**Kick-off: 96-well gradient thermal cycler with heated lid**

Molecular biology labs ask us for a bench cycler that each group can own and run overnight. We plan 3,000 a year.

**Samples**
- 96 closed 0.2 ml tubes, 12 x 8 at 9 mm pitch, in 17 degree conical wells: single tubes, strips, or full-skirted plates with 111 x 75 mm free inside the skirt.
- Closed tops stand 9 to 13 mm above the wells' rim.

**Temperature**
- Wells 4 to 99 °C, heating at 4 °C/s, with up to 20 °C difference across the 12 columns.
- The lid's surface on the caps reaches 105 °C within 5 minutes.

**Lid**
- It presses the caps with 130 to 300 N in all, whoever closes it.
- It unlatches with 20 N or less and stays open by itself. While it presses on tubes, a 50 N push on the release must not free it.

**Bench**
- At most 290 mm wide, and 450 mm deep with the lid open. The lid opens under a shelf 420 mm above the bench.
- One person carries it: 10 kg at most.
- 230 V through a standard IEC C13 cord, 700 W at most.

**Safety and care**
- It runs unattended, so one failed control must not let it overheat. IEC 61010-1 applies.
- 10 ml spilt over the wells stays out of the case. Users swab with 70% ethanol.

**Making it**
We are an instrument maker with our own assembly and test. Our suppliers cover machining, casting, sheet metal, plastics and rubber moulding, extrusion, 3D printing, springs, cut foams and films, finishing and circuit boards.

**Design reasoning**

**What the numbers ask for**

Wells at 4 °C in a warm room need a heat pump, and a difference across the columns needs more than one. The lid must give the same force on tops that vary by 4 mm in height. That force, up to 300 N, must return to the block's support without passing through plastic. With the lid's line of force 76 mm from the hinge and 74 mm from the latch, each takes about half, or 150 N.

**Pumping heat through a light block**

A compressor would be heavy and could not serve separate zones. I use six Peltier modules, 30 x 30 mm, two in series under each third of the block. At 24 V and 6 A the three pairs take 432 W. Heat pumped from the sink comes on top, but falls off as the block warms, so I size on the 432 W alone.

The block's mass then sets the ramp. A solid aluminium block, 107 x 74 x 13 mm less its wells, weighs about 240 g, or 220 J/K, and 432 W heats it at 2 °C/s. So the wells become free pillars, 6.5 mm across, on a 4 mm floor with ribs. That weighs about 145 g, or 130 J/K, and 432 W gives 3.3 °C/s before tubes and modules take their share. On the same basis the brief's 4 °C/s needs 520 W for the bare block alone. With lid and fan that is over 620 W before conversion losses, too close to the 700 W limit. So this model ramps too slowly. It needs stronger modules, with the lid's heater off while they ramp (520 + 12 = 532 W for the bare block); their current with full tubes, and the load on supply and sink, have to be worked out.

A difference of 20 °C between the outer zones, 72 mm apart, drives about 18 W along the floor and ribs (167 W/m K x 390 mm² x 20 K / 72 mm). The modules can carry that.

Modules need even pressure as the stack warms and grows. Twelve M3 screws on disc springs pull at 530 N each: 6,360 N over 5,400 mm² is 1.2 MPa on average. They sit on both sides of every module and end in the block's 8 mm ribs, since the floor is too thin for their 7 mm holes.

**Stacking the instrument into the bench space**

A screen beside the wells would need 156 + 179 = 335 mm of width, or 292 mm turned upright with two walls. It goes in front, on a 30 degree slope, with the circuit boards below it. Behind stand the power supply, fan, finned heat sink and block, one above the other. This puts the hinge 201 mm above the bench. The lid reaches 164 mm forward of it, so it peaks at about 365 mm as it swings.

Air enters through slots under the front and low in the sides, passes boards and supply, is blown up into the fins and leaves through upper side slots.

**Pressing every cap alike**

A lever lid with a fixed closing depth is quicker. But four plate springs of 6.25 N/mm each change the force by 100 N over the 4 mm of cap height, which is most of the 170 N window. A motor would need its own drive and sensing for a job that a hand does in a few turns.

So a knob turns a left-hand M10 x 1.5 screw, which lowers a carriage by up to 12 mm. The heated plate hangs below it from four shoulder screws and is pressed down by four springs, with 6 mm of float. Between knob and screw, three sprung balls sit in a disc with 12 detents and slip at about 0.35 N m. With friction of 0.11 in thread and thrust washer, 220 N takes 220 x (0.24 + 0.57 + 0.72) mm = 0.34 N m. The detents have sloping tails one way and steep ends the other, so the knob slips sooner when tightened than when backed off. No pin locks the knob to the screw in case it sticks: held in while tightening, it would bypass the force limit. Backing off from 220 N takes 220 x (0.57 + 0.72 - 0.24) mm = 0.23 N m, which the clutch carries.

**Returning the force to steel**

The lid's dome takes none of the upward pull. A 2 mm S355 bridge carries the screw, and it is also hinge leaf and open stop. At 300 N its section beside the screw sees about 115 MPa. The hook pulls on a 3 mm pin that lies under the steel bulkhead's top flange.

With flat teeth the hook would be held by friction alone: 111 N x 0.2 x 47/25 is about 40 N at the button, less than the brief's 50 N. Teeth raked by 30 degrees raise this to over 150 N. Even at 150 N on the caps and without friction it is about 70 N. The price is that the rake also drives the hook forward: at 300 N on the caps the button's ears press on the lid's shell with about 185 N in all. If these give, the hook's throat, 0.1 mm behind the pin, meets it and takes over.

**Heat, spills and faults**

A 90 W foil heater warms the lid's plate. At about 156 J/K, 80 °C of rise takes 140 s without losses. A cut-out at 130 °C is in series with the heater. Three sensors in the block, separate from the control thermistors, trip at 110 °C.

A moat of 140 x 101 mm surrounds the block. It holds about 15 ml below the top of the block's flange, and sponge gaskets close its floor. A film shield roofs the supply's mains terminals.

**Processes for 3,000 a year**

- **Skin:** tray, side panels, cover, lid, button and knob are injection moulded. A 1.5 mm steel skin would weigh four times as much (1.5 x 7.85 against 2.5 x 1.15), about 3 kg more, and use up the mass limit. Separate side panels let their slots lie in the mould's draw.
- **Hot or wet mouldings:** deck and inner frame are glass-filled PBT; tube tray and moat floor are glass-filled PPS.
- **Frame, bridge, hinge and hook:** laser-cut and bent, with inside radii of one thickness. Only the curled knuckles need a tool of their own.
- **Block and heated plate:** milled from 6061. The 2.5 mm gaps between pillars call for short, thin cutters.
- **Heat sink:** extruded, sawn, then milled to leave three pads.
- **Screw, nut and bearing:** turned.
- **Gaskets, films and felt:** cut on steel-rule dies.

Bought parts include the modules, fan, 24 V 600 W supply, touch display, sensors, foil heater, fasteners and a C14 inlet with switch and fuse.

**Order of assembly**

1. Build the thermal stack on the heat sink, and tighten the sprung screws from the middle outward.
2. Fit inlet, supply, fan, stack and bulkhead to the chassis, then set this frame and the boards in the tray.
3. Screw on the deck, push in the 3 mm pin for the hook, and lower the cover with its screen and side panels.
4. Build the lid aside, its shell last. Set it on, screw its hinge to the back wall, plug in its cable, then open it and drive the two hinge screws in the deck.
5. Test earth, insulation and clutch torque, and calibrate.

**Check against the brief**

- **Wells and tubes:** met. 12 x 8 at 9 mm, 17 degrees. For skirted plates the loose tube tray lifts off, and the 107 x 74 mm field fits in 111 x 75 mm.
- **Cap height 9 to 13 mm:** met; the plate gives its force from 8 to 14 mm.
- **4 to 99 °C and 20 °C gradient:** to be tested.
- **4 °C/s:** missed. I expect about 3 heating and 2 cooling.
- **105 °C in 5 minutes:** to be tested; 140 s without losses.
- **130 to 300 N:** not yet met for every user. I estimate 150 to 260 N as friction varies, once the clutch slips. Stopping sooner can leave less than 130 N, so a switch on the plate's float must hold back the start; the model has none.
- **Release under 20 N:** met only at the button's lower edge, 9 to 13 N. Its upper 16 mm, nearer the pivot, would take more than 20 N, so a hood on the lid's shell covers them. That leaves 10 mm to press, with 13 x 25.4/17.4 = 19 N at the hood's edge. Friction and the spring's tolerance can take that past 20 N, so the latch spring must be softer.
- **No release at 50 N:** met from 130 N on the caps upward, where it takes about 60 N without friction. With far less on the caps 50 N can free it, but the float switch must then hold back the start.
- **Stays open:** met by layout. Its weight holds it against a stop at 100 degrees.
- **Width, depth, shelf:** met. 256 mm, 409 mm with the lid open, 365 mm.
- **Mass:** about 7 kg estimated; to be weighed.
- **Power:** to be tested with the stronger modules. With the present ones, loads add up to about 540 W at 24 V, which leaves 160 W for losses.
- **Overheating and IEC 61010-1:** to be tested, once the heat sink has its own limit sensor. With only a control thermistor there, a control that cools on with the fan off could overheat it.
- **10 ml spill:** the moat has room for it; the seals are to be tested.
- **70% ethanol:** not shown. It can craze stressed PC-ABS and PC; swab loaded mouldings, and change the grade if they crack.

Weak spots still open: the pressure on the modules is uneven and highest at the outer edges; pressure film must show its peak. Only the screw keeps the plate level, so a few tubes must be spread evenly; I still have to ask you if that will do. A screw that sticks harder than the clutch can turn it will need service; if next step 2 below shows this, the knob needs a one-way drive for backing off.

Next steps, all three of which hold up the release. The model below doesn't yet have the stronger modules, the float switch, the softer latch spring or the heat sink's limit sensor:

1. Choose the modules, then time the ramp with loaded wells and measure the mains draw.
2. Try backing off the knob after a hot night.
3. Measure the push on the button, also at the hood's edge.

design.py (build123d, millimetres) builds the pieces and their assembly, and ends with product, the parts list, where each made piece names the folder of its shop programs. Its other words: bodies: what moves as one, the first standing still; joins: how the copies of a body hold; joints: a tree, each at 0 in the pose drawn; stops: copies that meet at the end of a range; couples: gears, screws, belts and cables; followers: pushed along until they touch; springs: their two ends; cables: drawn only; order: each copy with the way it comes from, and how far; show: about six seconds of the product at work; pushed: stays until it is moved on; carries: the load of its use; yearly: how many are made in a year; spec: the ratings, loads, sizes and flows of such a product. Part 1 of 3:

FILE: design.py
"""96-well gradient thermal cycler with a heated lid that is screwed down through a slip clutch."""

import math

from build123d import *


sin, cos, tan = (lambda a, f=f: f(math.radians(a)) for f in (math.sin, math.cos, math.tan))
SIDES = (-1, 1)
UP = (Align.CENTER, Align.CENTER, Align.MIN)
DOWN = (Align.CENTER, Align.CENTER, Align.MAX)


def pairs(x, *others):
    """Places left and right of the middle."""
    return [(s * x, other) for other in others for s in SIDES]


# Mouldings and their screws
WALL, DRAFT, GAP = 2.5, 1, 0.3
BOSS, PILOT, FILLED_PILOT, CLEAR = 6.4, 2.3, 2.5, 3.2  # for 2.9 tapping screws
BIG_BOSS, BIG_PILOT, BIG_CLEAR = 7.4, 2.8, 3.9  # for 3.5 tapping screws
M3_CLEAR, M4_CLEAR, M4_WIDE, WASHER_T, CLINCH_HOLE, GROMMET_HOLE, BUSH_HOLE = 3.4, 4.5, 5, 0.8, 5.4, 14, (8, 7.3)

# Housing
WIDTH, FRONT, BACK, TOP, EDGE_R = 256, -165, 163, 191, 3
FOOT_H, SEAM, CHIN_Y, CHIN_Z = 8, 53, -144, 42
CREST, SLOPE = -4, 30
BROW = TOP - (CREST - FRONT) * tan(SLOPE)
COVER_X, COVER_T = 109, 3
PANEL_X = COVER_X + 0.2
PANEL_DEPTH = WIDTH / 2 - PANEL_X
VENT_W, VENT_PITCH, VENTS, VENT_Y = 3.5, 7, 21, 83
VENT_BANKS = ((63, 97), (131, 170))
CHIN_VENTS, CHIN_VENT_Y = 33, (-158, -136)
SLOPE_PLANE = Plane((0, (FRONT + CREST) / 2, (BROW + TOP) / 2), (1, 0, 0), (0, -sin(SLOPE), cos(SLOPE)))
FASCIA, FILM, SCREEN = (210, 161), 0.5, (116, 86)
DECK_X, DECK_FRONT, DECK_BACK, STRIP_W = 89.5, 7, 158, 17
DECK, DECK_Y = (2 * DECK_X, DECK_BACK - DECK_FRONT), (DECK_FRONT + DECK_BACK) / 2
LCD, LCD_BACK, DISPLAY_HOLES = (130, 100), 12, pairs(72, -48, 48)
LUG_DEPTH, LUG_T = 10, 2.7  # the side panels are screwed to lugs on the cover
LUGS = [(y, TOP - LUG_DEPTH) for y in (40, 130)] + [(y, BROW + (y - FRONT) * tan(SLOPE) - LUG_DEPTH / cos(SLOPE)) for y in (-145, -45)]
CASE_X, CASE_YS, CASE_BOSS_H = 120, (-120, 10, 155), 12  # screws from below
FRONT_GUIDES, SIDE_GUIDES, GUIDE_H = (3.5 * VENT_PITCH, 11.5 * VENT_PITCH), (-60, 55), 3  # ribs on the tray that pilot the hood
FEET = pairs(100, -128, 140)
STAND = 17  # top of the tray's bosses

# Well block: tube 0.2 hole, 12 x 8 at pitch 9 as on an SBS plate
BLOCK_Y, BLOCK_TOP, BLOCK_H = 88, 190, 13
PITCH, COLUMNS, ROWS = 9, 12, 8
WELL_D, WELL_DEPTH, WELL_CONE = 5.6, 10.5, 17
WELL_FOOT = 3  # the last of the cone is drilled to the size of the cutter that finishes it
FIELD, FLANGE, FLANGE_T = (107, 74), (114, 82), 1.5  # the field fits inside the 111 x 75 skirt of an SBS plate, the flange lies below it
PILLAR_D, FLOOR_T, RIB_H, CHANNEL = 6.5, 4, 8, (PITCH / 2, (ROWS - 1) * PITCH / 2)
BLOCK_Z = BLOCK_TOP - BLOCK_H
MODULE, MODULE_T, MODULE_PITCH, FOIL_T = 30, 4, (36, 35), 0.2
COLUMN_XS, ROW_YS = [i * MODULE_PITCH[0] for i in (-1, 0, 1)], [s * MODULE_PITCH[1] / 2 for s in SIDES]
PAD, LANE_X = (MODULE, MODULE + MODULE_PITCH[1]), MODULE_PITCH[0] / 2  # each zone has a raised pad on the sink, and the leads run between them
SENSOR_D, LIMIT_XS, SINK_SENSOR = 2, [x + PITCH / 2 for x in COLUMN_XS], (-62, 0)
CLAMP_Y, CLAMP_DEPTH, STACK_H = 34.5, 7, 5.45  # twelve sprung screws, on both sides of every module, pull the block down with 1.2 MPa
CLAMPS = [(x + dx, y) for x in COLUMN_XS for dx, y in (*pairs(PITCH, 0), (0, -CLAMP_Y), (0, CLAMP_Y))]
SLEEVE, SLEEVE_SEAT = (5, 2.5, 3.5), 5  # seals a clamp screw's way through the sink, and has room in its seat to grow longer
SINK_TOP = BLOCK_Z - MODULE_T - 2 * FOIL_T

# Tube tray, retainer and deck
CAP, CAP_TOP, CAP_T, CAP_HOLE, LEAD_IN = (114, 78), 192, 1.7, 6.4, 0.5
STEP, STEP_TOP, MOAT, DISH, DISH_DEPTH = (121.5, 80), 182.5, (140, 101), (154, 115), 0.4
GASKET_T, DECK_GASKET_T, SQUEEZED, SEALED = 3, 4, 2 / 3, (104, 73)
RETAINER, RETAINER_T, RETAINER_SCREWS = (170, 110), 2.5, pairs(80, -35, 35)
MOAT_Z = BLOCK_Z - SQUEEZED * GASKET_T
RETAINER_Z = MOAT_Z - RETAINER_T
LEAD_Z = RETAINER_Z - SQUEEZED * GASKET_T  # the leads leave between two gaskets
SHOULDER_Z = LEAD_Z - SQUEEZED * GASKET_T
DECK_GAP, DECK_LAP, LAP_Z = 0.5, 4.5, TOP - COVER_T - SQUEEZED * DECK_GASKET_T  # the deck's rim lies under the cover, with a gasket between
SLOT, SLOT_Y = (25, 14), 17.5
POCKET_Z, POCKET_T = 167.5, 1.8  # the latch slot is a closed pocket
DECK_SCREWS = pairs(100, 16, 151)
HINGE_SCREWS, TONGUE_SCREWS = pairs(39, 151.5), pairs(22, 173.5)

# Chassis and air duct
STEEL, STEEL_X = 1.5, COVER_X - 0.5
BULKHEAD_Y, LEDGE_Z, FLOOR_Y = 25, 183, 6
KEEPER_D, KEEPER_L, KEEPER_Y = 3, 40, 14
KEEPER_Z = LEDGE_Z - STEEL - KEEPER_D / 2
DUCT_FRONT, DUCT_BACK, DUCT_Z = BULKHEAD_Y + STEEL, BACK - STEEL, 128
DUCT_Y, DUCT_W = (DUCT_FRONT + DUCT_BACK) / 2, DUCT_BACK - DUCT_FRONT
SINK_L, SINK_BASE, FIN_T, FIN_H, FIN_PITCH = 176, 10, 1.75, 28, CLAMP_Y / 6
FIN_YS = [k * FIN_PITCH for k in range(-10, 13) if k not in (-6, 0, 6)]  # three are left out for the heads of the clamp screws
SINK_SCREWS, DUCT_SCREWS = pairs(60, SHOULDER_Z - SINK_BASE / 2), pairs(90, DUCT_Z - 10)
FLOOR_SCREWS, EARS = pairs(90, 14), pairs(118, 30, 132)
SUPPLY, SUPPLY_Y, SUPPLY_HOLES = (225, 124, 41), 90, pairs(75, -25, 25)
SHIELD, SHIELD_AT = (40, 94), (-95, 106)
FAN, FAN_T, FAN_BORE, FAN_HOLES = 120, 38, 115.6, pairs(52.5, -52.5, 52.5)
INLET, INLET_CUT, EARTH = (-80, 87), (27.5, 47.5), (-45, 72)
SOCKET, SOCKET_CUT, USB, USB_CUT = (0, TONGUE_SCREWS[0][1]), (16, 6.5), (80, INLET[1]), (15, 16.5)
GROMMETS = pairs(98, 170)

# The inlet's switch: each pole has a sprung plunger on a see-saw blade. Depths are from the rocker's pivot
SWITCH_Y, SWITCH_Z, ROCKER_TILT, ROCKER_HEEL, TRUNNION = 14, 2, 9, (8.2, 3), (2, 15)
POLE_YS, CHAMBER, BARREL_D, BARREL_L, BARREL_RIBS, PLUNGER_D, PLUNGER_L = (-3.5, 3.5), (16, 5, 18), 4.6, 12.5, (9.9, 1.2), 3, 7
SEESAW, SEESAW_T, SEESAW_LUGS, SEESAW_TILT, FULCRUM, CONTACT_X, TERMINAL_T = (13, 4.6, 6), 0.6, (0.8, 5.6), 9, 15.5, 5, 0.8
PLUNGER_REACH = (FULCRUM * cos(SEESAW_TILT) - SEESAW_T - (TERMINAL_T + PLUNGER_D) / 2) / cos(ROCKER_TILT + SEESAW_TILT)

# Circuit boards
BOARD_T, BOARD_Y = 1.6, -62
POWER, POWER_X, POWER_HOLES = (160, 110), -32, pairs(75, -50, 50) + [(-10, 50), (30, 50), (-20, -50)]
CONTROL, CONTROL_X, CONTROL_HOLES = (60, 100), 84, pairs(25, -45, 45)
ZONE_XS, TERMINAL_Y, TERMINAL_PITCH = (-30, 10, 50), 48, 5.08
POWER_PORTS = {"supply": (-62, TERMINAL_Y), "heater": (-55, -TERMINAL_Y), "fan": (-35, -TERMINAL_Y), "ribbon": (52, -44), "limit": (-73, -14)}
CONTROL_PORTS = {"display": (0, -43), "ribbon": (-22, -18), "usb": (22, 24)}
SENSOR_PORTS = [(8.5 * k, 43) for k in range(-2, 3)]

# Lid
LID_W, LID_FRONT, LID_BACK, LID_R, LID_DRAFT, RIM = 176, 9, 158, 9, 1.5, 194
DOME_R, APEX_Y, APEX_Z = 500, 134, 248.5
TAIL_W = 102
TAIL_Y, TAIL_Z, TAIL_SLOPE = 188, 210, 50
SIDE_RIBS, BACK_RIB_X = (51, 132.5), 63
FRAME, FRAME_Z, OPENING, FRAME_WALL = (155, 118), 194.5, (138, 101), 2
PLATE, PLATE_Z, PLATE_T, SKIRT_H, SKIRT_T = (134, 97), 204.5, 4.5, 6, 1.5
BRIDGE_Z, BRIDGE_T, RISER_Y = 227.5, 2, 147
FRAME_SCREWS, SHELL_SCREWS = pairs(26, BLOCK_Y - 47.5, BLOCK_Y + 47.5), pairs(80.5, 92, 143)
CARRIAGE, CARRIAGE_T, ARM, POSTS = (108, 68), 3, (148, 20), pairs(46, -26, 26)
CARRIAGE_Z, STROKE, FLOAT = BRIDGE_Z - 2 - CARRIAGE_T, 12, 6
POST_D, POST_Z, SHOULDER_D, SHOULDER_L, SHOULDER_THREAD = 10, CARRIAGE_Z - FLOAT, 5, 10, 8
HEATER, HEATER_T, PAD_T, CUT_OUT, LID_SENSOR = (124, 87), 0.5, 2, (0, 26), (22, 26)

# Hinge and latch
HINGE_Y, HINGE_Z, SHUT, OPEN = 164, 201, -1.1, 100
PIN_D, KNUCKLE_R, CURL, CLIP_GROOVE = 4, 2.1, 285, (3.2, 0.7)
BASE_X, BASE_Y, BASE_T, LEAF_X, COIL_X, LEAF_EDGE = 45, 146, 2, 31, 13, 156
KNUCKLE_GAP, TONGUE_X, TONGUE_Z = 0.4, 29.4, 167  # the base has a forked tongue down the back
STOP_X, STOP_Z, STOP_REACH = LEAF_X + 2 * BRIDGE_T, (208.5, 224), 20.5  # two arms of the bridge stop the open lid on the back wall
CABLE_X, CABLE_Z = -15, 216.5  # the lid's cable is gripped in the bridge's riser
LATCH_Y, LATCH_Z, LATCH_SWING, LATCH_X = 17, BRIDGE_Z - KNUCKLE_R, 5.5, 21.5
HOOK_X, HOOK_T, WEB_Y, WEB_Z, BITE, RAKE = 11, 2, 26, (202, 220), 3.25, 30
BUTTON_W, BUTTON_Z, BUTTON_BACK, BUTTON_SCREWS = 66, (198, 224.5), 12, (205, 216)
EAR_L, EAR_Y = 3.5, 8
HOOD_Z, HOOD_Y = 208, 4.8  # from this height up the lid's shell covers the button, as a push there would be too near the pivot
BUTTON_TOP_Y, BUTTON_FOOT_Y, LIP_Y, LIP_T, GROOVES, GROOVE_PITCH = 7.5, 4.5, 0.5, 3.5, 5, 3.5

# Knob, clutch and lead screw
KNOB_D, KNOB_Z, KNOB_TOP, FLUTES, FLUTE_D, FLUTE_DEPTH = 64, 239, 263, 12, 11, 1.5
DISC_D, DISC_Z, DISC_T, DISC_FLATS = 42, 243.6, 2, 8
DETENTS, DETENT_R, DETENT_D, DETENT_TAIL, BALLS, BALL_D, KNOB_SCREW_R = 12, 17, 4.2, 39, 3, 5, 24.5
SCREW_D, LEAD, SCREW_Z, THREAD_L, SCREW_TOP, COLLAR_D = 10, 1.5, 213, 17, 251, 14
TIP_ROOM = (12, 2.5)  # a pocket in the heated plate clears the screw's tip over the whole float
BEARING_D, BEARING_Z, NUT_D, NUT_Z, PRESS = 24, (236, 241), 14, (220, 232.5), 0.08
KNOB_CEILING = KNOB_TOP - WALL
BALL_Z = DISC_Z + DISC_T + math.sqrt(BALL_D**2 - DETENT_D**2) / 2

# Springs: wire, outside, active coils, free length, fitted length
PLATE_SPRING = (1.3, 13.6, 2.5, 17.5, CARRIAGE_Z - PLATE_Z - PLATE_T)
CLUTCH_SPRING = (0.4, 4.4, 9, 20.5, KNOB_CEILING - BALL_Z - math.sqrt(BALL_D**2 - 3.6**2) / 2)
LATCH_SPRING = (0.8, 8, 4, 13.5, BLOCK_Y - OPENING[1] / 2 - FRAME_WALL + 0.1 - WEB_Y)
SWITCH_SPRING = (0.3, 2.8, 8, 11.5, PLUNGER_REACH + PLUNGER_D / 2 - PLUNGER_L)
COIL_WIRE, COIL_R, COIL_TURNS, COIL_PITCH, COIL_LEGS, COIL_DIPS, COIL_PRELOAD = 2, 4, 9, 2.05, (10, 11), (22.5, 17.3), 71


def peg(d, h, draft=0.5):
    """A drafted boss or core pin, d across at its root on z = 0; a negative h hangs it."""
    return Solid.make_cone(d / 2, d / 2 - abs(h) * tan(draft), abs(h), Plane((0, 0, 0), z_dir=(0, 0, h)))


def slab(length, width, h, r=0, draft=0):
    """A block with its root on z = 0; a negative h hangs it."""
    with BuildPart() as block:
        with BuildSketch():
            RectangleRounded(length, width, r) if r else Rectangle(length, width)
        extrude(amount=abs(h), taper=draft)
    return block.part if h > 0 else block.part.mirror(Plane.XY)


def ring(outside, bore, h):
    with BuildPart() as tube:
        Cylinder(outside / 2, h, align=UP)
        Hole(bore / 2)
    return tube.part


def turned(*profile):
    """A round piece from its (radius, z) corners."""
    with BuildPart() as piece:
        with BuildSketch(Plane.XZ):
            Polygon(*profile, align=None)
        revolve(axis=Axis.Z)
    return piece.part


def across(width, *profile):
    """A prism along x from its (y, z) corners."""
    with BuildPart() as prism:
        with BuildSketch(Plane.YZ):
            Polygon(*profile, align=None)
        extrude(amount=width / 2, both=True)
    return prism.part


def bent(width, t, *middle, plane=Plane.YZ):
    """Sheet along a middle line with square corners, bent to an inside radius of one thickness."""
    corners, start = [Vector(p) for p in middle], middle[0]
    with BuildPart() as sheet:
        with BuildSketch(plane):
            with BuildLine():
                for before, corner, after in zip(corners, corners[1:], corners[2:]):
                    leg = Line(start, corner + (before - corner).normalized() * 1.5 * t)
                    start = TangentArc(leg @ 1, corner + (after - corner).normalized() * 1.5 * t, tangent=leg % 1) @ 1
                Line(start, middle[-1])
            trace(line_width=t)
        extrude(amount=width / 2, both=True)
    return sheet.part


def knuckle(width, t, start, way):
    """Sheet curled round a pin on the x axis."""
    with BuildPart() as curl:
        with BuildSketch():
            with Locations((0, KNUCKLE_R + t / 2)):
                Rectangle(width, t)
        revolve(axis=Axis.X, revolution_arc=CURL)
    return curl.part.rotate(Axis.X, start if way > 0 else start - CURL)


def grown(size, by):
    return size[0] + 2 * by, size[1] + 2 * by


# Housing

def tray_body(inset=0):
    chin = Plane((0, FRONT, CHIN_Z), (1, 0, 0), (0, CHIN_Z - FOOT_H, CHIN_Y - FRONT))
    with BuildPart() as body:
        with Locations((0, (FRONT + BACK) / 2, SEAM)):
            add(slab(WIDTH - 2 * inset, BACK - FRONT - 2 * inset, FOOT_H + inset - SEAM, EDGE_R + 1 - inset, DRAFT))
        split(bisect_by=chin.offset(inset))
        fillet(body.edges().group_by(Axis.Z)[0], EDGE_R + 0.5 - inset)
    return body.part


def tray_wells():
    # Counterbores for the case screws
    return [Pos(x, y, FOOT_H) * peg(BIG_BOSS + 0.6, SEAM - FOOT_H - WALL) for x, y in pairs(CASE_X, *CASE_YS)]


def tray_notch():
    # Opening for the chassis' back wall
    return Pos(0, BACK, SEAM) * slab(2 * STEEL_X + 2, 10, STAND - 0.5 - SEAM, draft=DRAFT)


BOARD_SCREWS = [(POWER_X + x, BOARD_Y + y) for x, y in POWER_HOLES] + [(CONTROL_X + x, BOARD_Y + y) for x, y in CONTROL_HOLES]


def make_tray():
    floor = FOOT_H + WALL
    with BuildPart() as guides:
        with Locations(*[(s * x, FRONT + 4, floor) for x in FRONT_GUIDES for s in SIDES], *[Location((x, y, floor), (0, 0, 90)) for x, y in pairs(WIDTH / 2 - 4, *SIDE_GUIDES)]):
            add(slab(2, 7, SEAM + GUIDE_H - floor, draft=0.5))
        add(tray_body(1) + Pos(0, (FRONT + BACK) / 2, SEAM) * slab(*grown((WIDTH - 2 * WALL, BACK - FRONT - 2 * COVER_T), -0.2), GUIDE_H, draft=15), mode=Mode.INTERSECT)
    with BuildPart() as tray:
        add(tray_body())
        add(tray_body(WALL), mode=Mode.SUBTRACT)
        add(guides.part)
        with Locations(*[(x, y, floor - 1) for x, y in pairs(CASE_X, *CASE_YS)]):
            add(peg(12.4, SEAM - floor + 1))
        with Locations(*[(x, y, floor) for x, y in FEET + EARS + BOARD_SCREWS]):
            add(peg(BOSS, STAND - floor))
        with Locations(*[(0, y, floor) for y in (BULKHEAD_Y - 1, BACK - 6)]):
            add(slab(WIDTH - 2 * WALL, 1.6, STAND - floor, draft=0.5))  # ribs under the walls of the chassis
        with Locations(*[(x, y, 0) for x, y in FEET + EARS + BOARD_SCREWS]):
            Hole(PILOT / 2, STAND)
        add([*tray_wells(), tray_notch()], mode=Mode.SUBTRACT)
        with Locations(*pairs(CASE_X, *CASE_YS)):
            Hole(BIG_CLEAR / 2, SEAM)
        with Locations((0, sum(CHIN_VENT_Y) / 2, FOOT_H - 1)), GridLocations(VENT_PITCH, 0, CHIN_VENTS, 1):
            add(slab(VENT_W + 0.3, CHIN_VENT_Y[1] - CHIN_VENT_Y[0], CHIN_Z - FOOT_H, draft=0.5), mode=Mode.SUBTRACT)
    return tray.part


def skyline(inset=0):
    """The upper housing from the side; it runs on below the seam."""
    with BuildSketch() as side:
        Polygon((FRONT + inset, inset - 10), (BACK - inset, inset - 10), (BACK - inset, TOP - inset), (CREST + inset * tan(SLOPE / 2), TOP - inset),
                (FRONT + inset, BROW - inset * tan(45 - SLOPE / 2)), align=None)
        fillet([v for v in side.vertices() if v.Y > SEAM], EDGE_R + 1.5 - inset)
    return side.sketch


def panel_body(inset=0):
    with BuildPart() as body:
        extrude(skyline(inset), PANEL_DEPTH - inset, taper=DRAFT)
        fillet(body.edges().group_by(Axis.Z)[-1], EDGE_R - inset)
    return body.part


def make_right_panel():
    """It lies on its rim: X runs back, Y up and Z outward."""
    inside, axis = PANEL_DEPTH - WALL, CASE_X - PANEL_X
    baffle = VENT_Y - (VENTS / 2 - 2) * VENT_PITCH
    with BuildPart() as panel:
        add(panel_body())
        add(panel_body(WALL), mode=Mode.SUBTRACT)
        split(bisect_by=Plane.ZX.offset(SEAM))
        with BuildSketch():
            for low, high in VENT_BANKS:
                with Locations((VENT_Y, (low + high) / 2)), GridLocations(VENT_PITCH, 0, VENTS, 1):
                    Rectangle(VENT_W, high - low)
        extrude(amount=PANEL_DEPTH, mode=Mode.SUBTRACT)
        with Locations(((baffle + BACK) / 2 - 1, DUCT_Z - 1, inside + 0.5)):  # baffles keep exhaust from intake
            add(slab(BACK - baffle, 1.5, -inside - 0.5, draft=0.5))
        with Locations((baffle, (DUCT_Z + TOP) / 2 - 1.5, inside + 0.5)):
            add(slab(1.5, TOP - DUCT_Z, -inside - 0.5, draft=0.5))
        with Locations(*[(y, z, inside) for y, z in LUGS]):
            add(peg(BIG_BOSS, COVER_X - PANEL_X - inside))
        with Locations(*[(y, z, COVER_X - PANEL_X) for y, z in LUGS]):
            add(peg(BIG_PILOT, inside), mode=Mode.SUBTRACT)
        for y in CASE_YS:
            with Locations(Location((y, SEAM + CASE_BOSS_H, axis), (90, 0, 0))):
                add(peg(BIG_BOSS, CASE_BOSS_H))
                with Locations((0, (inside - axis + 1) / 2)):
                    add(slab(1.6, inside - axis + 1, CASE_BOSS_H, draft=0.5))
                with Locations((0, 0, CASE_BOSS_H)):
                    add(peg(BIG_PILOT, -CASE_BOSS_H), mode=Mode.SUBTRACT)
    return panel.part


def make_left_panel():
    return make_right_panel().mirror(Plane.XY)


def cover_body(inset=0):
    """In the frame of the slope, along whose normal the mould opens."""
    with BuildPart() as body:
        extrude(Plane.YZ * skyline(inset), COVER_X, both=True)
    return on_slope(body.part)


def on_slope(shape):
    return SLOPE_PLANE.location.inverse() * shape


def cover_recesses():
    """Seats of the fascia and the deck strips."""
    with BuildPart() as seats:
        add(slab(*grown(FASCIA, GAP / 2), -FILM, 5))
        for place in STRIPS:
            extrude(on_slope(place * strip_outline(GAP)), 1, dir=(0, 0, 1))
    return seats.part


LUG_PLACES = [on_slope(Pos(s * COVER_X, y, z)).position for s in SIDES for y, z in LUGS]
STRIPS = [Location((s * (DECK_X + STRIP_W / 2), DECK_Y, TOP - FILM), (0, 0, 90 - 90 * s)) for s in SIDES]


def make_top_cover():
    with BuildPart() as lugs:
        with Locations(*[place + Vector(0, 0, 17) for place in LUG_PLACES]):
            add(slab(2 * (LUG_T + 17 * tan(0.5)), 14, -22.5, draft=0.5))
        add(cover_body(1), mode=Mode.INTERSECT)
        with Locations(*[Location(place, (0, 90, 0)) for place in LUG_PLACES]):
            Hole(BIG_CLEAR / 2, 5)
    with BuildPart() as cover:
        add(cover_body())
        add(cover_body(COVER_T), mode=Mode.SUBTRACT)
        add(on_slope(Pos(0, BACK, TOP - COVER_T) * slab(WIDTH, 40, -TOP)), mode=Mode.SUBTRACT)
        split(bisect_by=Plane(on_slope(Pos(0, 0, SEAM))))
        add(on_slope(Pos(0, DECK_Y, TOP + 1) * slab(*DECK, -10)), mode=Mode.SUBTRACT)
        add([cover_recesses(), slab(*grown(LCD, GAP), -10)], mode=Mode.SUBTRACT)
        with Locations(*[(x, y, -COVER_T) for x, y in DISPLAY_HOLES]):
            add(peg(BOSS, COVER_T - LCD_BACK))
        with Locations(*[(x, y, -LCD_BACK) for x, y in DISPLAY_HOLES]):
            add(peg(PILOT, LCD_BACK - COVER_T), mode=Mode.SUBTRACT)
        add(lugs.part)
    return cover.part


def make_fascia():
    with BuildPart() as fascia:
        with BuildSketch():
            RectangleRounded(*FASCIA, 5)
            RectangleRounded(*SCREEN, 1, mode=Mode.SUBTRACT)
        extrude(amount=FILM)
    return fascia.part


def strip_outline(more=0):
    with BuildSketch() as strip:
        Rectangle(STRIP_W + 2 * more, DECK_BACK - DECK_FRONT - 1 + 3 * more)
        fillet(strip.vertices().group_by(Axis.X)[-1], 4)
    return strip.sketch


def make_deck_strip():
    with BuildPart() as strip:
        extrude(strip_outline(), FILM)
    return strip.part


SKIRT_Z = MOAT_Z + SQUEEZED * DECK_GASKET_T


def latch_pocket(wall=0):
    return Pos(0, SLOT_Y - BLOCK_Y) * slab(*grown(SLOT, wall), POCKET_Z - wall - TOP, 0.5 + wall, 0.5)


def keeper_hole(length):
    return Pos(0, KEEPER_Y - BLOCK_Y, KEEPER_Z - TOP) * Cylinder(KEEPER_D / 2 + 0.05, length, rotation=(0, 90, 0), mode=Mode.PRIVATE)


def make_deck():
    """About the block's axis, its top at z = 0. Its rim stands on the frame's ledges."""
    depth, foot = SKIRT_Z - TOP, LEDGE_Z - TOP
    with BuildPart() as deck:
        with Locations(*[(math.copysign(abs(x) - 3, x), y - BLOCK_Y, foot) for x, y in DECK_SCREWS]):
            add(slab(16, 12, LAP_Z - LEDGE_Z, 3))
        with Locations((0, DECK_Y - BLOCK_Y, foot)):
            add([slab(*grown(DECK, -DECK_GAP), -foot, draft=0.5), slab(*grown(DECK, DECK_LAP), LAP_Z - LEDGE_Z, 2)])
            add(slab(*grown(DECK, -DECK_GAP - WALL), -foot - WALL, draft=0.5), mode=Mode.SUBTRACT)
        add([slab(*grown(MOAT, WALL), depth, 8 + WALL, 3), latch_pocket(POCKET_T)])
        add([slab(*MOAT, depth, 8, 3), slab(*DISH, -DISH_DEPTH, 12), latch_pocket(), keeper_hole(KEEPER_L)], mode=Mode.SUBTRACT)
        fillet(deck.faces().filter_by(Plane.XY).sort_by(Axis.Z)[-2].inner_wires()[0].edges(), 1.5)
        with Locations(*[(x, y - BLOCK_Y) for x, y in HINGE_SCREWS]):
            add(peg(9, foot))
        with Locations(*[(x, y - BLOCK_Y) for x, y in DECK_SCREWS + HINGE_SCREWS]):
            Hole(M4_WIDE / 2)
    return deck.part


# Chassis

def wall_holes(y, d, places):
    return [Pos(x, y, z) * Rot(90, 0, 0) * Cylinder(d / 2, 3 * STEEL, mode=Mode.PRIVATE) for x, z in places]


def make_chassis():
    """Floor, back wall and the ledge that carries the hinge."""
    floor, back, ledge = STAND + STEEL / 2, BACK - STEEL / 2, LEDGE_Z - STEEL / 2
    with BuildPart() as chassis:
        add(bent(2 * STEEL_X, STEEL, (FLOOR_Y, floor), (back, floor), (back, ledge), (BASE_Y - 2, ledge)))
        with Locations(*[(0, y, STAND) for _, y in EARS[::2]]):
            add(slab(2 * EARS[1][0] + 10, 26, STEEL, 3))
        for d, places in ((CLEAR, EARS), (M4_CLEAR, FLOOR_SCREWS + [(x, SUPPLY_Y + y) for x, y in SUPPLY_HOLES])):
            with Locations(*[(x, y, floor) for x, y in places]):
                Hole(d / 2, STEEL)
        with Locations(*[(x, y, LEDGE_Z) for x, y in HINGE_SCREWS + DECK_SCREWS[2:]]):
            Hole(CLINCH_HOLE / 2, STEEL)
        for d, places in ((M4_CLEAR, SINK_SCREWS + DUCT_SCREWS), (CLINCH_HOLE, TONGUE_SCREWS), (4, [EARTH])):
            add(wall_holes(back, d, places), mode=Mode.SUBTRACT)
        with BuildSketch(Plane.XZ.offset(-BACK)):
            for place, cut in ((SOCKET, SOCKET_CUT), (USB, USB_CUT)):
                with Locations(place):
                    RectangleRounded(*cut, 0.5)  # takes a snap-in socket
            with Locations(INLET):
                RectangleRounded(*INLET_CUT, 2)  # takes an IEC C14 inlet with switch
        extrude(amount=STEEL, mode=Mode.SUBTRACT)
    return chassis.part


def make_bulkhead():
    """Front wall of the duct; its ledge carries the deck and holds the keeper down."""
    foot, wall, ledge = STAND + 1.5 * STEEL, BULKHEAD_Y + STEEL / 2, LEDGE_Z - STEEL / 2
    with BuildPart() as bulkhead:
        add(bent(2 * STEEL_X, STEEL, (FLOOR_Y, foot), (wall, foot), (wall, ledge), (FLOOR_Y - 1, ledge)))
        with Locations(*[(x, y, foot) for x, y in FLOOR_SCREWS], *[(x, y, ledge) for x, y in DECK_SCREWS[:2]]):
            Hole(CLINCH_HOLE / 2, STEEL)
        with Locations((0, SLOT_Y, LEDGE_Z)):
            add(slab(SLOT[0] + 2 * POCKET_T + 2, 30, POCKET_Z - POCKET_T - 1 - LEDGE_Z), mode=Mode.SUBTRACT)
        for d, places in ((M4_CLEAR, SINK_SCREWS + DUCT_SCREWS), (GROMMET_HOLE, GROMMETS)):
            add(wall_holes(wall, d, places), mode=Mode.SUBTRACT)
        with BuildSketch(Plane.XZ.offset(-DUCT_FRONT)):
            with Locations((0, (STAND + DUCT_Z) / 2)):
                RectangleRounded(190, 70, 10)  # intake air and wiring
        extrude(amount=STEEL, mode=Mode.SUBTRACT)
    return bulkhead.part


def make_fan_plate():
    edge, top = (DUCT_W - STEEL) / 2, -STEEL / 2
    with BuildPart() as plate:
        add(bent(2 * STEEL_X, STEEL, (-edge, -16), (-edge, top), (edge, top), (edge, -16)))
        Hole(FAN_BORE / 2)
        with Locations(*FAN_HOLES):
            Hole(M4_CLEAR / 2)
        for s in SIDES:
            add(wall_holes(s * edge, CLINCH_HOLE, [(x, z - DUCT_Z) for x, z in DUCT_SCREWS]), mode=Mode.SUBTRACT)
    return plate.part


def make_drip_shield():
    # Stuck on the supply, it roofs the mains terminals
    return slab(*SHIELD, FILM, 3)


# Thermal stack

SINK_CLAMPS, SINK_TAPS, (SINK_PROBE,) = ([(x, y + BLOCK_Y - DUCT_Y) for x, y in places] for places in (CLAMPS, RETAINER_SCREWS, [SINK_SENSOR]))
TAP_DEPTH, RETAINER_DEPTH, SIDE_DEPTH, PROBE_L = 10.6, 9, 14, 6
PAD_Y, PAD_H = BLOCK_Y - DUCT_Y, SINK_TOP - SHOULDER_Z


def sink_section():
    hung = (Align.CENTER, Align.MAX)
    with BuildSketch() as section:
        with Locations((PAD_Y, 0)):
            Rectangle(PAD[1], PAD_H, align=hung)
        with Locations((0, -PAD_H)):
            Rectangle(DUCT_W, SINK_BASE, align=hung)
        with Locations(*[(PAD_Y + y, -PAD_H) for y in FIN_YS]):
            Rectangle(FIN_T, SINK_BASE + FIN_H, align=hung)
    return section.sketch


def make_heat_sink():
    with BuildPart() as sink:
        extrude(Plane.YZ * sink_section(), SINK_L / 2, both=True)
        add(slab(SINK_L, DUCT_W, -PAD_H), mode=Mode.SUBTRACT)
        with Locations(*[(x, PAD_Y) for x in COLUMN_XS]):
            add(slab(*PAD, -PAD_H))
        with Locations(*SINK_CLAMPS):
            Hole(M3_CLEAR / 2)
            with Locations((0, 0, -PAD_H - SINK_BASE)):
                Hole(SLEEVE[0] / 2, SLEEVE_SEAT)
        with Locations(*SINK_TAPS):
            Hole(2, PAD_H + RETAINER_DEPTH)  # M4
        with Locations(SINK_PROBE):
            Hole(SENSOR_D / 2 + 0.05, PAD_H + PROBE_L)
        with Locations(*[Location((x, s * DUCT_W / 2, z - SINK_TOP), (90, 0, 0)) for x, z in SINK_SCREWS for s in SIDES]):
            Hole(2, SIDE_DEPTH)  # M4
    return sink.part


PROBES = [(x, 0) for x in COLUMN_XS + LIMIT_XS]


def make_well_block():
    """The wells stand free on a ribbed floor, so that the block is light, drains at its ends and can be swabbed."""
    with BuildPart() as block:
        add([slab(*FLANGE, FLANGE_T, 3), slab(*FIELD, RIB_H, 4)])
        with Locations(*[(0, s * sum(CHANNEL) / 2, FLOOR_T) for s in SIDES]):
            add(slab(FLANGE[0], CHANNEL[1] - CHANNEL[0], RIB_H), mode=Mode.SUBTRACT)
        with Locations((0, 0, BLOCK_H)), GridLocations(PITCH, PITCH, COLUMNS, ROWS):
            Cylinder(PILLAR_D / 2, BLOCK_H - FLOOR_T, align=DOWN)
            add(peg(WELL_D, -WELL_DEPTH, WELL_CONE / 2), mode=Mode.SUBTRACT)
            Hole(WELL_FOOT / 2, WELL_DEPTH)
        with Locations(*PROBES):
            Hole(SENSOR_D / 2 + 0.05, PROBE_L)
        with Locations(*CLAMPS):
            Hole(1.5, CLAMP_DEPTH)  # M3
    return block.part


TRAY_Z = BLOCK_Z + FLANGE_T


def make_tube_tray():
    """It stands loose on the block's flange and steadies single tubes. It is lifted off for skirted plates and for cleaning."""
    h = CAP_TOP - TRAY_Z
    with BuildPart() as tray:
        add([slab(*STEP, STEP_TOP - TRAY_Z, 2, DRAFT), slab(*CAP, h, 6, DRAFT)])
        fillet(tray.edges().group_by(Axis.Z)[-1], 0.8)
        add(slab(*grown(CAP, -CAP_T), h - CAP_T, 4, DRAFT), mode=Mode.SUBTRACT)
        with Locations(*[(x, y, h - CAP_T) for x, y in pairs(FIELD[0] / 2 + 1.35, 0)]):
            add(slab(2.5, 1.5, CAP_T - h, draft=0.5))  # these centre it on the block
        with Locations((0, 0, h)), GridLocations(PITCH, PITCH, COLUMNS, ROWS):
            CounterSinkHole(CAP_HOLE / 2, CAP_HOLE / 2 + LEAD_IN, CAP_T, 90)
    return tray.part


def make_retainer():
    """Floor of the moat. Its windows locate the modules, and it lies between the gaskets that close their chamber."""
    with BuildPart() as retainer:
        with BuildSketch():
            RectangleRounded(*RETAINER, 6)
            with Locations(*[(x, 0) for x in COLUMN_XS]):
                RectangleRounded(*grown(PAD, 0.2), 0.5, mode=Mode.SUBTRACT)
                SlotOverall(SEALED[1], 4, 90, mode=Mode.SUBTRACT)
            Rectangle(2 * MODULE_PITCH[0], MODULE_PITCH[1] - MODULE + 3, mode=Mode.SUBTRACT)
        extrude(amount=RETAINER_T)
        with Locations(*RETAINER_SCREWS):
            add(peg(9, SHOULDER_Z - RETAINER_Z))  # these stand on the sink and set the gaskets' squeeze
            Hole(M4_CLEAR / 2)
    return retainer.part


def frame_gasket(outside, inside, radii, t):
    with BuildPart() as gasket:
        with BuildSketch():
            RectangleRounded(*outside, radii[0])
            RectangleRounded(*inside, radii[1], mode=Mode.SUBTRACT)
        extrude(amount=t)
    return gasket.part


def make_block_gasket():
    # One lies under the block's flange, two under the retainer
    return frame_gasket(FLANGE, SEALED, (3, 1), GASKET_T)


def make_deck_gasket():
    # Keeps what is spilt in the moat
    return frame_gasket(grown(MOAT, 3.5), grown(MOAT, -1.5), (11.5, 6.5), DECK_GASKET_T)


def make_rim_gasket():
    # Closes the joint between deck and cover
    return frame_gasket(grown(DECK, DECK_LAP), DECK, (2, 0.5), DECK_GASKET_T)


def make_screw_seal():
    return ring(*SLEEVE)


# Lid

def lid_body(inset=0):
    tail = Plane((0, TAIL_Y, TAIL_Z), (1, 0, 0), (0, -sin(TAIL_SLOPE), -cos(TAIL_SLOPE)))
    with BuildPart() as body:
        with BuildSketch(Plane.XY.offset(RIM)) as plan:
            with Locations((0, (LID_FRONT + LID_BACK) / 2)):
                RectangleRounded(LID_W - 2 * inset, LID_BACK - LID_FRONT - 2 * inset, LID_R - inset)
            with Locations((0, TAIL_Y - 20)):
                RectangleRounded(TAIL_W - 2 * inset, 40 - 2 * inset, 5 - inset)
            fillet([v for v in plan.vertices() if abs(v.Y + inset - LID_BACK) < 1 and abs(v.X) < TAIL_W / 2 + 1], 5 + inset)
        extrude(amount=APEX_Z - RIM + 1, taper=LID_DRAFT)
        with Locations((0, APEX_Y, APEX_Z - DOME_R)):
            Sphere(DOME_R - inset, rotation=(90, 0, 0), mode=Mode.INTERSECT)
        split(bisect_by=tail.offset(inset))
        if not inset:
            fillet([e for e in body.faces().filter_by(GeomType.SPHERE)[0].edges() if e.center().Y < LID_BACK - 8], 2)
    return body.part


def at_back_wall(reach, gap=0):
    """The point of the lid, so far behind the hinge, that comes to the back wall when it is open."""
    return HINGE_Y + reach, HINGE_Z + (BACK + gap - HINGE_Y - reach * cos(OPEN)) / sin(OPEN)


def tail_relief():
    # Clears the housing's back edge as the lid swings
    return across(WIDTH, (HINGE_Y + 5, RIM - 1), (HINGE_Y + 40, RIM - 1), at_back_wall(40, 2), at_back_wall(9, 2), (HINGE_Y + 8.4, HINGE_Z - 3))


def latch_hood():
    """Stands out from the shell's front, round the button."""
    with BuildPart() as hood:
        with Locations((0, HOOD_Y - WALL + 10, RIM + 1)):
            add(slab(BUTTON_W + 1.4 + 2 * WALL, 20, BUTTON_Z[1] + WALL - 0.3 - RIM, 3, DRAFT))
        fillet(hood.edges().group_by(Axis.Z)[-1], 1)
    return hood.part


def shell_notches():
    """For the button, for the hinge base's tongue, and for the lid's cable and its plug."""
    return [Pos(0, (HOOD_Y + LID_FRONT + 4) / 2, RIM - 1) * slab(BUTTON_W + 1.4, LID_FRONT + 4 - HOOD_Y, BUTTON_Z[1] + 1.7 - RIM, draft=0.5),
            Pos(0, HOOD_Y - 7, RIM - 1) * slab(BUTTON_W + 2, 20, HOOD_Z + 1 - RIM, draft=0.5),  # the opening under the hood
            Pos(0, TAIL_Y + 10, RIM) * slab(TAIL_W - 11, 50, TAIL_Z + 2 - RIM, draft=DRAFT),
            Pos(0, TAIL_Y + 5, RIM) * slab(SOCKET_CUT[0] + 4, 50, TAIL_Z + 14 - RIM, draft=DRAFT)]


def knob_hole():
    return Pos(0, BLOCK_Y, APEX_Z + 1) * peg(KNOB_D + 2.5, KNOB_Z - 4 - APEX_Z, DRAFT)


def make_lid_shell():
    frame_x, frame_y = grown(OPENING, FRAME_WALL + GAP)
    rib_h = FRAME_Z + WALL + 1 - APEX_Z
    with BuildPart() as inside:
        with Locations(*[(x, y, APEX_Z) for x, y in pairs((frame_x + LID_W) / 4 - 0.4, *SIDE_RIBS)]):
            add(slab((LID_W - frame_x) / 2, 1.9, rib_h, draft=0.5))
        with Locations(*[(x, y, APEX_Z) for x, y in pairs(BACK_RIB_X, (BLOCK_Y + frame_y / 2 + LID_BACK) / 2 - 0.4)]):
            add(slab(1.9, LID_BACK - BLOCK_Y - frame_y / 2, rib_h, draft=0.5))
        with Locations(*[(x, y, APEX_Z) for x, y in SHELL_SCREWS]):
            add(peg(BOSS, BRIDGE_Z + BRIDGE_T - APEX_Z))
        with Locations((0, BLOCK_Y, APEX_Z)):
            add(peg(KNOB_D + 6.2, KNOB_Z - 2 - APEX_Z))
        add(lid_body(WALL / 2), mode=Mode.INTERSECT)
    with BuildPart() as shell:
        add([lid_body(), latch_hood()])
        add(lid_body(WALL), mode=Mode.SUBTRACT)
        add(inside.part)
        add([tail_relief(), knob_hole(), *shell_notches()], mode=Mode.SUBTRACT)
        with Locations(*[(x, y, BRIDGE_Z + BRIDGE_T) for x, y in SHELL_SCREWS]):
            add(peg(PILOT, 8.3), mode=Mode.SUBTRACT)
    return shell.part


FRAME_H = BRIDGE_Z - FRAME_Z
FRAME_BOSSES = [(x, y - BLOCK_Y) for x, y in FRAME_SCREWS]


def frame_slots():
    # For the carriage's arms and for the cable
    return [Pos(0, 0, FRAME_H) * slab(FRAME[0], ARM[1] + 0.7, CARRIAGE_Z - STROKE - BRIDGE_Z, draft=0.5), Pos(CABLE_X, OPENING[1] / 2, FRAME_H) * slab(6, 10, CABLE_Z - 3 - BRIDGE_Z, draft=0.5)]


def make_inner_frame():
    """About the block's axis. Its slots guide the carriage and end its stroke."""
    stop = LATCH_Y + (WEB_Y - LATCH_Y) * cos(LATCH_SWING) + (LATCH_Z - WEB_Z[0]) * sin(LATCH_SWING) - BLOCK_Y
    seat = BUTTON_SCREWS[0] - LATCH_SPRING[1] / 2 - 0.2 - FRAME_Z
    with BuildPart() as frame:
        add(slab(*FRAME, WALL, 12))
        fillet(frame.edges().group_by(Axis.Z)[0], 1.2)
        add(slab(*grown(OPENING, FRAME_WALL), FRAME_H, 7, 0.5))
        for x, h in ((-5.2, 17), (0, seat), (5.2, 17)):  # cradle of the latch spring and stop of the hook
            with Locations((x, stop + 4.2, WALL - 0.5)):
                add(slab(1.8, 8.5, h - WALL + 0.5, draft=0.5))
        add(slab(*OPENING, FRAME_H, 5, 0.5), mode=Mode.SUBTRACT)
        with Locations(*[(x, y, FRAME_H) for x, y in FRAME_BOSSES]):
            add(peg(BOSS + 0.6, -10))
            add(peg(FILLED_PILOT, -10), mode=Mode.SUBTRACT)
        add(frame_slots(), mode=Mode.SUBTRACT)
    return frame.part


def make_bridge():
    """Carries the lead screw, and is hinge leaf, lid stop and latch bearer in one."""
    top, leaf, arm = BRIDGE_Z + BRIDGE_T / 2, HINGE_Z + KNUCKLE_R + BRIDGE_T / 2, STOP_X - BRIDGE_T / 2
    (wing_x, wing_y), (_, ear_y), rib_x, rib_y = SHELL_SCREWS[1], SHELL_SCREWS[3], OPENING[0] / 2 + 1, SIDE_RIBS[1] + 2
    half = [(HOOK_X + 0.4, WEB_Y + 1), (HOOK_X + 0.4, LATCH_Y), (LATCH_X, LATCH_Y), (LATCH_X, WEB_Y), (36, 34), (wing_x + 3.7, wing_y - 7), (wing_x + 3.7, wing_y + 7),
            (rib_x, wing_y + 20), (rib_x, rib_y), (wing_x + 3.7, rib_y), (wing_x + 3.7, ear_y + 4), (BACK_RIB_X + 8, ear_y + 4), (BACK_RIB_X + 1.5, RISER_Y - 7.5), (LEAF_X + 4, RISER_Y - 7.5), (LEAF_X, RISER_Y - 4)]
    with BuildPart() as bridge:
        with BuildSketch(Plane.XY.offset(BRIDGE_Z)):
            Polygon(*half, *[(-x, y) for x, y in reversed(half)], align=None)
            with Locations(*FRAME_SCREWS, *SHELL_SCREWS):
                Circle(CLEAR / 2, mode=Mode.SUBTRACT)
            with Locations((0, BLOCK_Y)):
                Circle(BEARING_D / 2, mode=Mode.SUBTRACT)
                with Locations(*POSTS):
                    Circle(5.5, mode=Mode.SUBTRACT)
        extrude(amount=BRIDGE_T)
        add(bent(2 * LEAF_X, BRIDGE_T, (RISER_Y - 5, top), (RISER_Y, top), (RISER_Y, leaf), (HINGE_Y, leaf)))
        with Locations((0, LEAF_EDGE + 10, leaf)):
            Box(2 * COIL_X, 20, BRIDGE_T, mode=Mode.SUBTRACT)
        with Locations((0, 0, sum(STOP_Z) / 2)):
            add(bent(STOP_Z[1] - STOP_Z[0], BRIDGE_T, (-arm, RISER_Y + 4), (-arm, RISER_Y), (arm, RISER_Y), (arm, RISER_Y + 4), plane=Plane.XY))
        with BuildSketch(Plane.YZ.offset(STOP_X - BRIDGE_T), Plane.YZ.offset(-STOP_X)):
            Polygon((RISER_Y + 4, STOP_Z[0]), (HINGE_Y + 6, STOP_Z[0]), at_back_wall(STOP_REACH - 4), at_back_wall(STOP_REACH), (HINGE_Y + STOP_REACH, STOP_Z[0]),
                    (HINGE_Y, STOP_Z[1]), (RISER_Y + 4, STOP_Z[1]), align=None)
        extrude(amount=BRIDGE_T, dir=(1, 0, 0))
        with BuildSketch(Plane.XZ.offset(-RISER_Y)):
            with Locations((CABLE_X, CABLE_Z)):
                Circle(BUSH_HOLE[0] / 2)  # takes a strain relief bushing
                Rectangle(2 * BUSH_HOLE[0], BUSH_HOLE[1], mode=Mode.INTERSECT)
        extrude(amount=BRIDGE_T, both=True, mode=Mode.SUBTRACT)
        with Locations(*[(s * (LEAF_X + COIL_X) / 2, HINGE_Y, HINGE_Z) for s in SIDES]):
            add(knuckle(LEAF_X - COIL_X, BRIDGE_T, 90, -1))
        with Locations(*[(s * (LATCH_X + HOOK_X + 0.4) / 2, LATCH_Y, LATCH_Z) for s in SIDES]):
            add(knuckle(LATCH_X - HOOK_X - 0.4, BRIDGE_T, 90, 1))
    return bridge.part


def make_hinge_base():
    """About the hinge's axis. It is screwed down on the deck, and by its tongue to the back wall."""
    foot, upright, tongue, inner = TOP + BASE_T / 2 - HINGE_Z, -KNUCKLE_R - BASE_T / 2, BACK + BASE_T / 2 - HINGE_Y, LEAF_X + KNUCKLE_GAP
    with BuildPart() as base:
        add(bent(2 * BASE_X, BASE_T, (BASE_Y - HINGE_Y, foot), (upright, foot), (upright, 0)))
        with Locations((0, -KNUCKLE_R, TOP - HINGE_Z)):
            add(slab(2 * inner, 5 * BASE_T, 12), mode=Mode.SUBTRACT)
        add(bent(2 * TONGUE_X, BASE_T, (BASE_Y - HINGE_Y, foot), (tongue, foot), (tongue, TONGUE_Z - HINGE_Z)))
        with Locations(*pairs((inner + TONGUE_X) / 2, -KNUCKLE_R - 2.5 * BASE_T)):
            Hole((inner - TONGUE_X) / 2)  # round ends of the reliefs
        with Locations((0, tongue, TONGUE_Z - HINGE_Z)):
            add(slab(SOCKET_CUT[0] + 6, 2 * BASE_T, SOCKET[1] + SOCKET_CUT[1] - TONGUE_Z), mode=Mode.SUBTRACT)
        add(wall_holes(tongue, M4_WIDE, [(x, z - HINGE_Z) for x, z in TONGUE_SCREWS]), mode=Mode.SUBTRACT)
        with Locations(*[(s * (BASE_X + inner) / 2, 0) for s in SIDES]):
            add(knuckle(BASE_X - inner, BASE_T, 180, -1))
        with Locations(*[(x, y - HINGE_Y) for x, y in HINGE_SCREWS]):
            Hole(M4_WIDE / 2)
    return base.part


def pin_profile(grip):
    """A pin with a clip groove just outside each end of the grip."""
    r, root, groove = PIN_D / 2, CLIP_GROOVE[0] / 2, grip + 0.1
    half = [(r, groove), (root, groove), (root, groove + CLIP_GROOVE[1]), (r, groove + CLIP_GROOVE[1]), (r, grip + 1.9), (r - 0.6, grip + 2.5), (0, grip + 2.5)]
    return [(radius, -z) for radius, z in reversed(half)] + half


HINGE_GRIP, LATCH_GRIP = BASE_X + 0.2, LATCH_X + 0.2  # the pins float between their clips


def make_hinge_pin():
    return turned(*pin_profile(HINGE_GRIP))


def make_latch_pin():
    return turned(*pin_profile(LATCH_GRIP))


COIL_WRAP = 360 * COIL_TURNS + 180 + COIL_DIPS[0] - COIL_DIPS[1]
COIL_L = COIL_WRAP / 360 * COIL_PITCH
COIL_ENDS = [(Vector(s * COIL_L / 2, -s * COIL_R * sin(dip), s * COIL_R * cos(dip)), Vector(0, -cos(dip), -sin(dip))) for s, dip in zip((1, -1), COIL_DIPS)]


def make_hinge_spring():
    """One leg lifts the leaf, the other bears on the base. It raises the unlatched lid a little, and has run down when the lid stands past centre."""
    with BuildPart() as spring:
        with Locations(Location((-(COIL_L + COIL_WIRE) / 2 - 0.02, 0, 0), (0, 90, 0))):
            add(ring(2 * COIL_R + COIL_WIRE + 0.04, 2 * COIL_R - COIL_WIRE - 0.04, COIL_L + COIL_WIRE + 0.04))
        for (root, way), leg in zip(COIL_ENDS, COIL_LEGS):
            add(Solid.make_cylinder(COIL_WIRE / 2, leg, Plane(root, z_dir=way)))
    return spring.part


THROAT = KEEPER_Y + KEEPER_D / 2 + 0.1


def cheek_edge(z):
    return THROAT + (LATCH_Y - 4 - THROAT) * (z - WEB_Z[0]) / (LATCH_Z - WEB_Z[0])


def make_hook():
    # A channel with two hooked cheeks. Their teeth are raked, so that the button is locked while the plate is screwed down
    barb, flat = KEEPER_Z - KEEPER_D / 2, WEB_Y - 2 * HOOK_T
    root = barb - BITE * tan(RAKE)
    cheek, web = HOOK_X - HOOK_T / 2, WEB_Y - HOOK_T / 2
    with BuildPart() as hook:
        with Locations((0, 0, sum(WEB_Z) / 2)):
            add(bent(WEB_Z[1] - WEB_Z[0], HOOK_T, (-cheek, flat - 1), (-cheek, web), (cheek, web), (cheek, flat - 1), plane=Plane.XY))
        with BuildSketch(Plane.YZ.offset(HOOK_X - HOOK_T), Plane.YZ.offset(-HOOK_X)):
            Polygon((THROAT, root), (THROAT - BITE, barb), (THROAT - BITE, barb - 1), (THROAT + 2.1, barb - 7.5), (THROAT + 2.7, barb - 7.5), (THROAT + 3.3, root),
                    (flat - 1, WEB_Z[0]), (flat - 1, LATCH_Z), (cheek_edge(LATCH_Z), LATCH_Z), (THROAT, WEB_Z[0]), align=None)
            with Locations((LATCH_Y, LATCH_Z)):
                Circle(4)
                Circle(PIN_D / 2 + 0.1, mode=Mode.SUBTRACT)
        extrude(amount=HOOK_T, dir=(1, 0, 0))
        add(wall_holes(web, CLEAR, [(0, z) for z in BUTTON_SCREWS]), mode=Mode.SUBTRACT)
    return hook.part


def button_body(inset=0):
    """It lies on its back: Y runs up from its lower edge and Z to the front."""
    h, top, foot = BUTTON_Z[1] - BUTTON_Z[0], BUTTON_BACK - BUTTON_TOP_Y, BUTTON_BACK - BUTTON_FOOT_Y
    with BuildPart() as body:
        with Locations((0, h / 2)):
            add(slab(BUTTON_W - 2 * inset, h - 2 * inset, foot, 2.5 - inset, DRAFT))
        split(bisect_by=Plane((0, h, top - inset), (1, 0, 0), (0, top - foot, -h)))
        if not inset:
            fillet(body.faces().sort_by(Axis.Z)[-1].edges(), 1)
    return body.part

def make_button():
    h, top, foot = BUTTON_Z[1] - BUTTON_Z[0], BUTTON_BACK - BUTTON_TOP_Y, BUTTON_BACK - BUTTON_FOOT_Y
    back = BUTTON_BACK + HOOK_T - WEB_Y
    with BuildPart() as lip:
        with Locations((0, LIP_T / 2 + 0.3, foot - 2)):
            add(slab(BUTTON_W - 0.6, LIP_T, BUTTON_FOOT_Y - LIP_Y + 2, 1.2, 3))
        fillet(lip.edges().group_by(Axis.Z)[-1], 0.6)
    with BuildPart() as button:
        add([button_body(), lip.part])
        with Locations((0, EAR_Y)):
            add(slab(BUTTON_W + 2 * EAR_L, 11, -2, 1))  # ears that rest behind the shell
            add(slab(BUTTON_W - 4, 11, -2), mode=Mode.SUBTRACT)
        add(button_body(2), mode=Mode.SUBTRACT)
        for z in BUTTON_SCREWS:
            under = top - 2 + (foot - top) * (BUTTON_Z[1] - z) / h
            with Locations((0, z - BUTTON_Z[0], under + 0.5)):
                add(peg(BOSS + 0.2, back - under - 0.5))
                add(slab(BUTTON_W - 3.4, 1.3, BUTTON_BACK - cheek_edge(z + 1.5) - under - 0.5, draft=0.5))  # a rib that leans on the hook's cheeks
            with Locations((0, z - BUTTON_Z[0], back)):
                add(peg(PILOT, under - back), mode=Mode.SUBTRACT)
        for k in range(1, GROOVES + 1):
            with Locations((0, h - k * GROOVE_PITCH, top - 0.5 + (foot - top) * k * GROOVE_PITCH / h)):
                Box(BUTTON_W, 1.2, 2, align=UP, mode=Mode.SUBTRACT)
    return button.part


POST_H = POST_Z - PLATE_Z


def make_heated_plate():
    """Its face, which bears on the caps, is z = 0."""
    with BuildPart() as plate:
        with Locations((0, 0, -SKIRT_H)):
            add(slab(*PLATE, SKIRT_H + PLATE_T, 3 + SKIRT_T))
            add(slab(*grown(PLATE, -SKIRT_T), SKIRT_H, 3), mode=Mode.SUBTRACT)
        with Locations(*[(x, y, POST_H) for x, y in POSTS]):
            Cylinder(POST_D / 2, POST_H - PLATE_T, align=DOWN)
            Hole(2, TAP_DEPTH)  # M4
        with Locations((0, 0, PLATE_T)):
            Hole(TIP_ROOM[0] / 2, TIP_ROOM[1])
    return plate.part


def heater_outline():
    with BuildSketch() as outline:
        RectangleRounded(*HEATER, 3)
        Circle(NUT_D / 2 + 2, mode=Mode.SUBTRACT)
        with Locations(*POSTS):
            Circle(PLATE_SPRING[1] / 2 + 0.7, mode=Mode.SUBTRACT)
    return outline.sketch


def make_insulation():
    with BuildPart() as pad:
        with BuildSketch():
            add(heater_outline())
            with Locations(((CUT_OUT[0] + LID_SENSOR[0]) / 2 - 3, CUT_OUT[1])):
                RectangleRounded(46, 12, 2, mode=Mode.SUBTRACT)
        extrude(amount=PAD_T)
    return pad.part


def make_carriage():
    with BuildPart() as carriage:
        with BuildSketch() as outline:
            Rectangle(*CARRIAGE)
            Rectangle(*ARM)
            fillet(outline.vertices(), 2)
            Circle(NUT_D / 2, mode=Mode.SUBTRACT)
            with Locations(*POSTS):
                Circle(SHOULDER_D / 2 + 0.15, mode=Mode.SUBTRACT)
        extrude(amount=CARRIAGE_T)
    return carriage.part


# The screw and its clutch, by their (radius, height above the bench) corners

def lowered(profile, z):
    return [(r, height - z) for r, height in profile]


R, SEAT = SCREW_D / 2, CARRIAGE_Z + CARRIAGE_T
SHANK, BODY = (NUT_D + PRESS) / 2, (BEARING_D + PRESS) / 2
CLIP_ZS, CLIP_R, CLIP_SLOT = (BEARING_Z[0] - 2.1, DISC_Z + DISC_T), 4.8, 1.1
RELIEF_Z = SCREW_Z + THREAD_L
NUT_R, RECESS_R, CLIP_ROOM = 9.8, 10.1, 8.6
NUT = lowered([(R, NUT_Z[0]), (SHANK - 0.4, NUT_Z[0]), (SHANK, NUT_Z[0] + 0.8), (SHANK, SEAT), (NUT_R, SEAT), (NUT_R, NUT_Z[1]), (R, NUT_Z[1])], SEAT)
BEARING = lowered([(RECESS_R, SEAT + 0.5), (14.5, SEAT + 0.5), (14.5, BRIDGE_Z), (BODY, BRIDGE_Z), (BODY, BRIDGE_Z + 3), (BODY - 0.5, BRIDGE_Z + 4), (BODY - 0.5, BEARING_Z[1]),
                   (R, BEARING_Z[1]), (R, BEARING_Z[0]), (CLIP_ROOM, BEARING_Z[0]), (CLIP_ROOM, NUT_Z[1]), (RECESS_R, NUT_Z[1])], BRIDGE_Z)
JOURNAL = R - 0.03
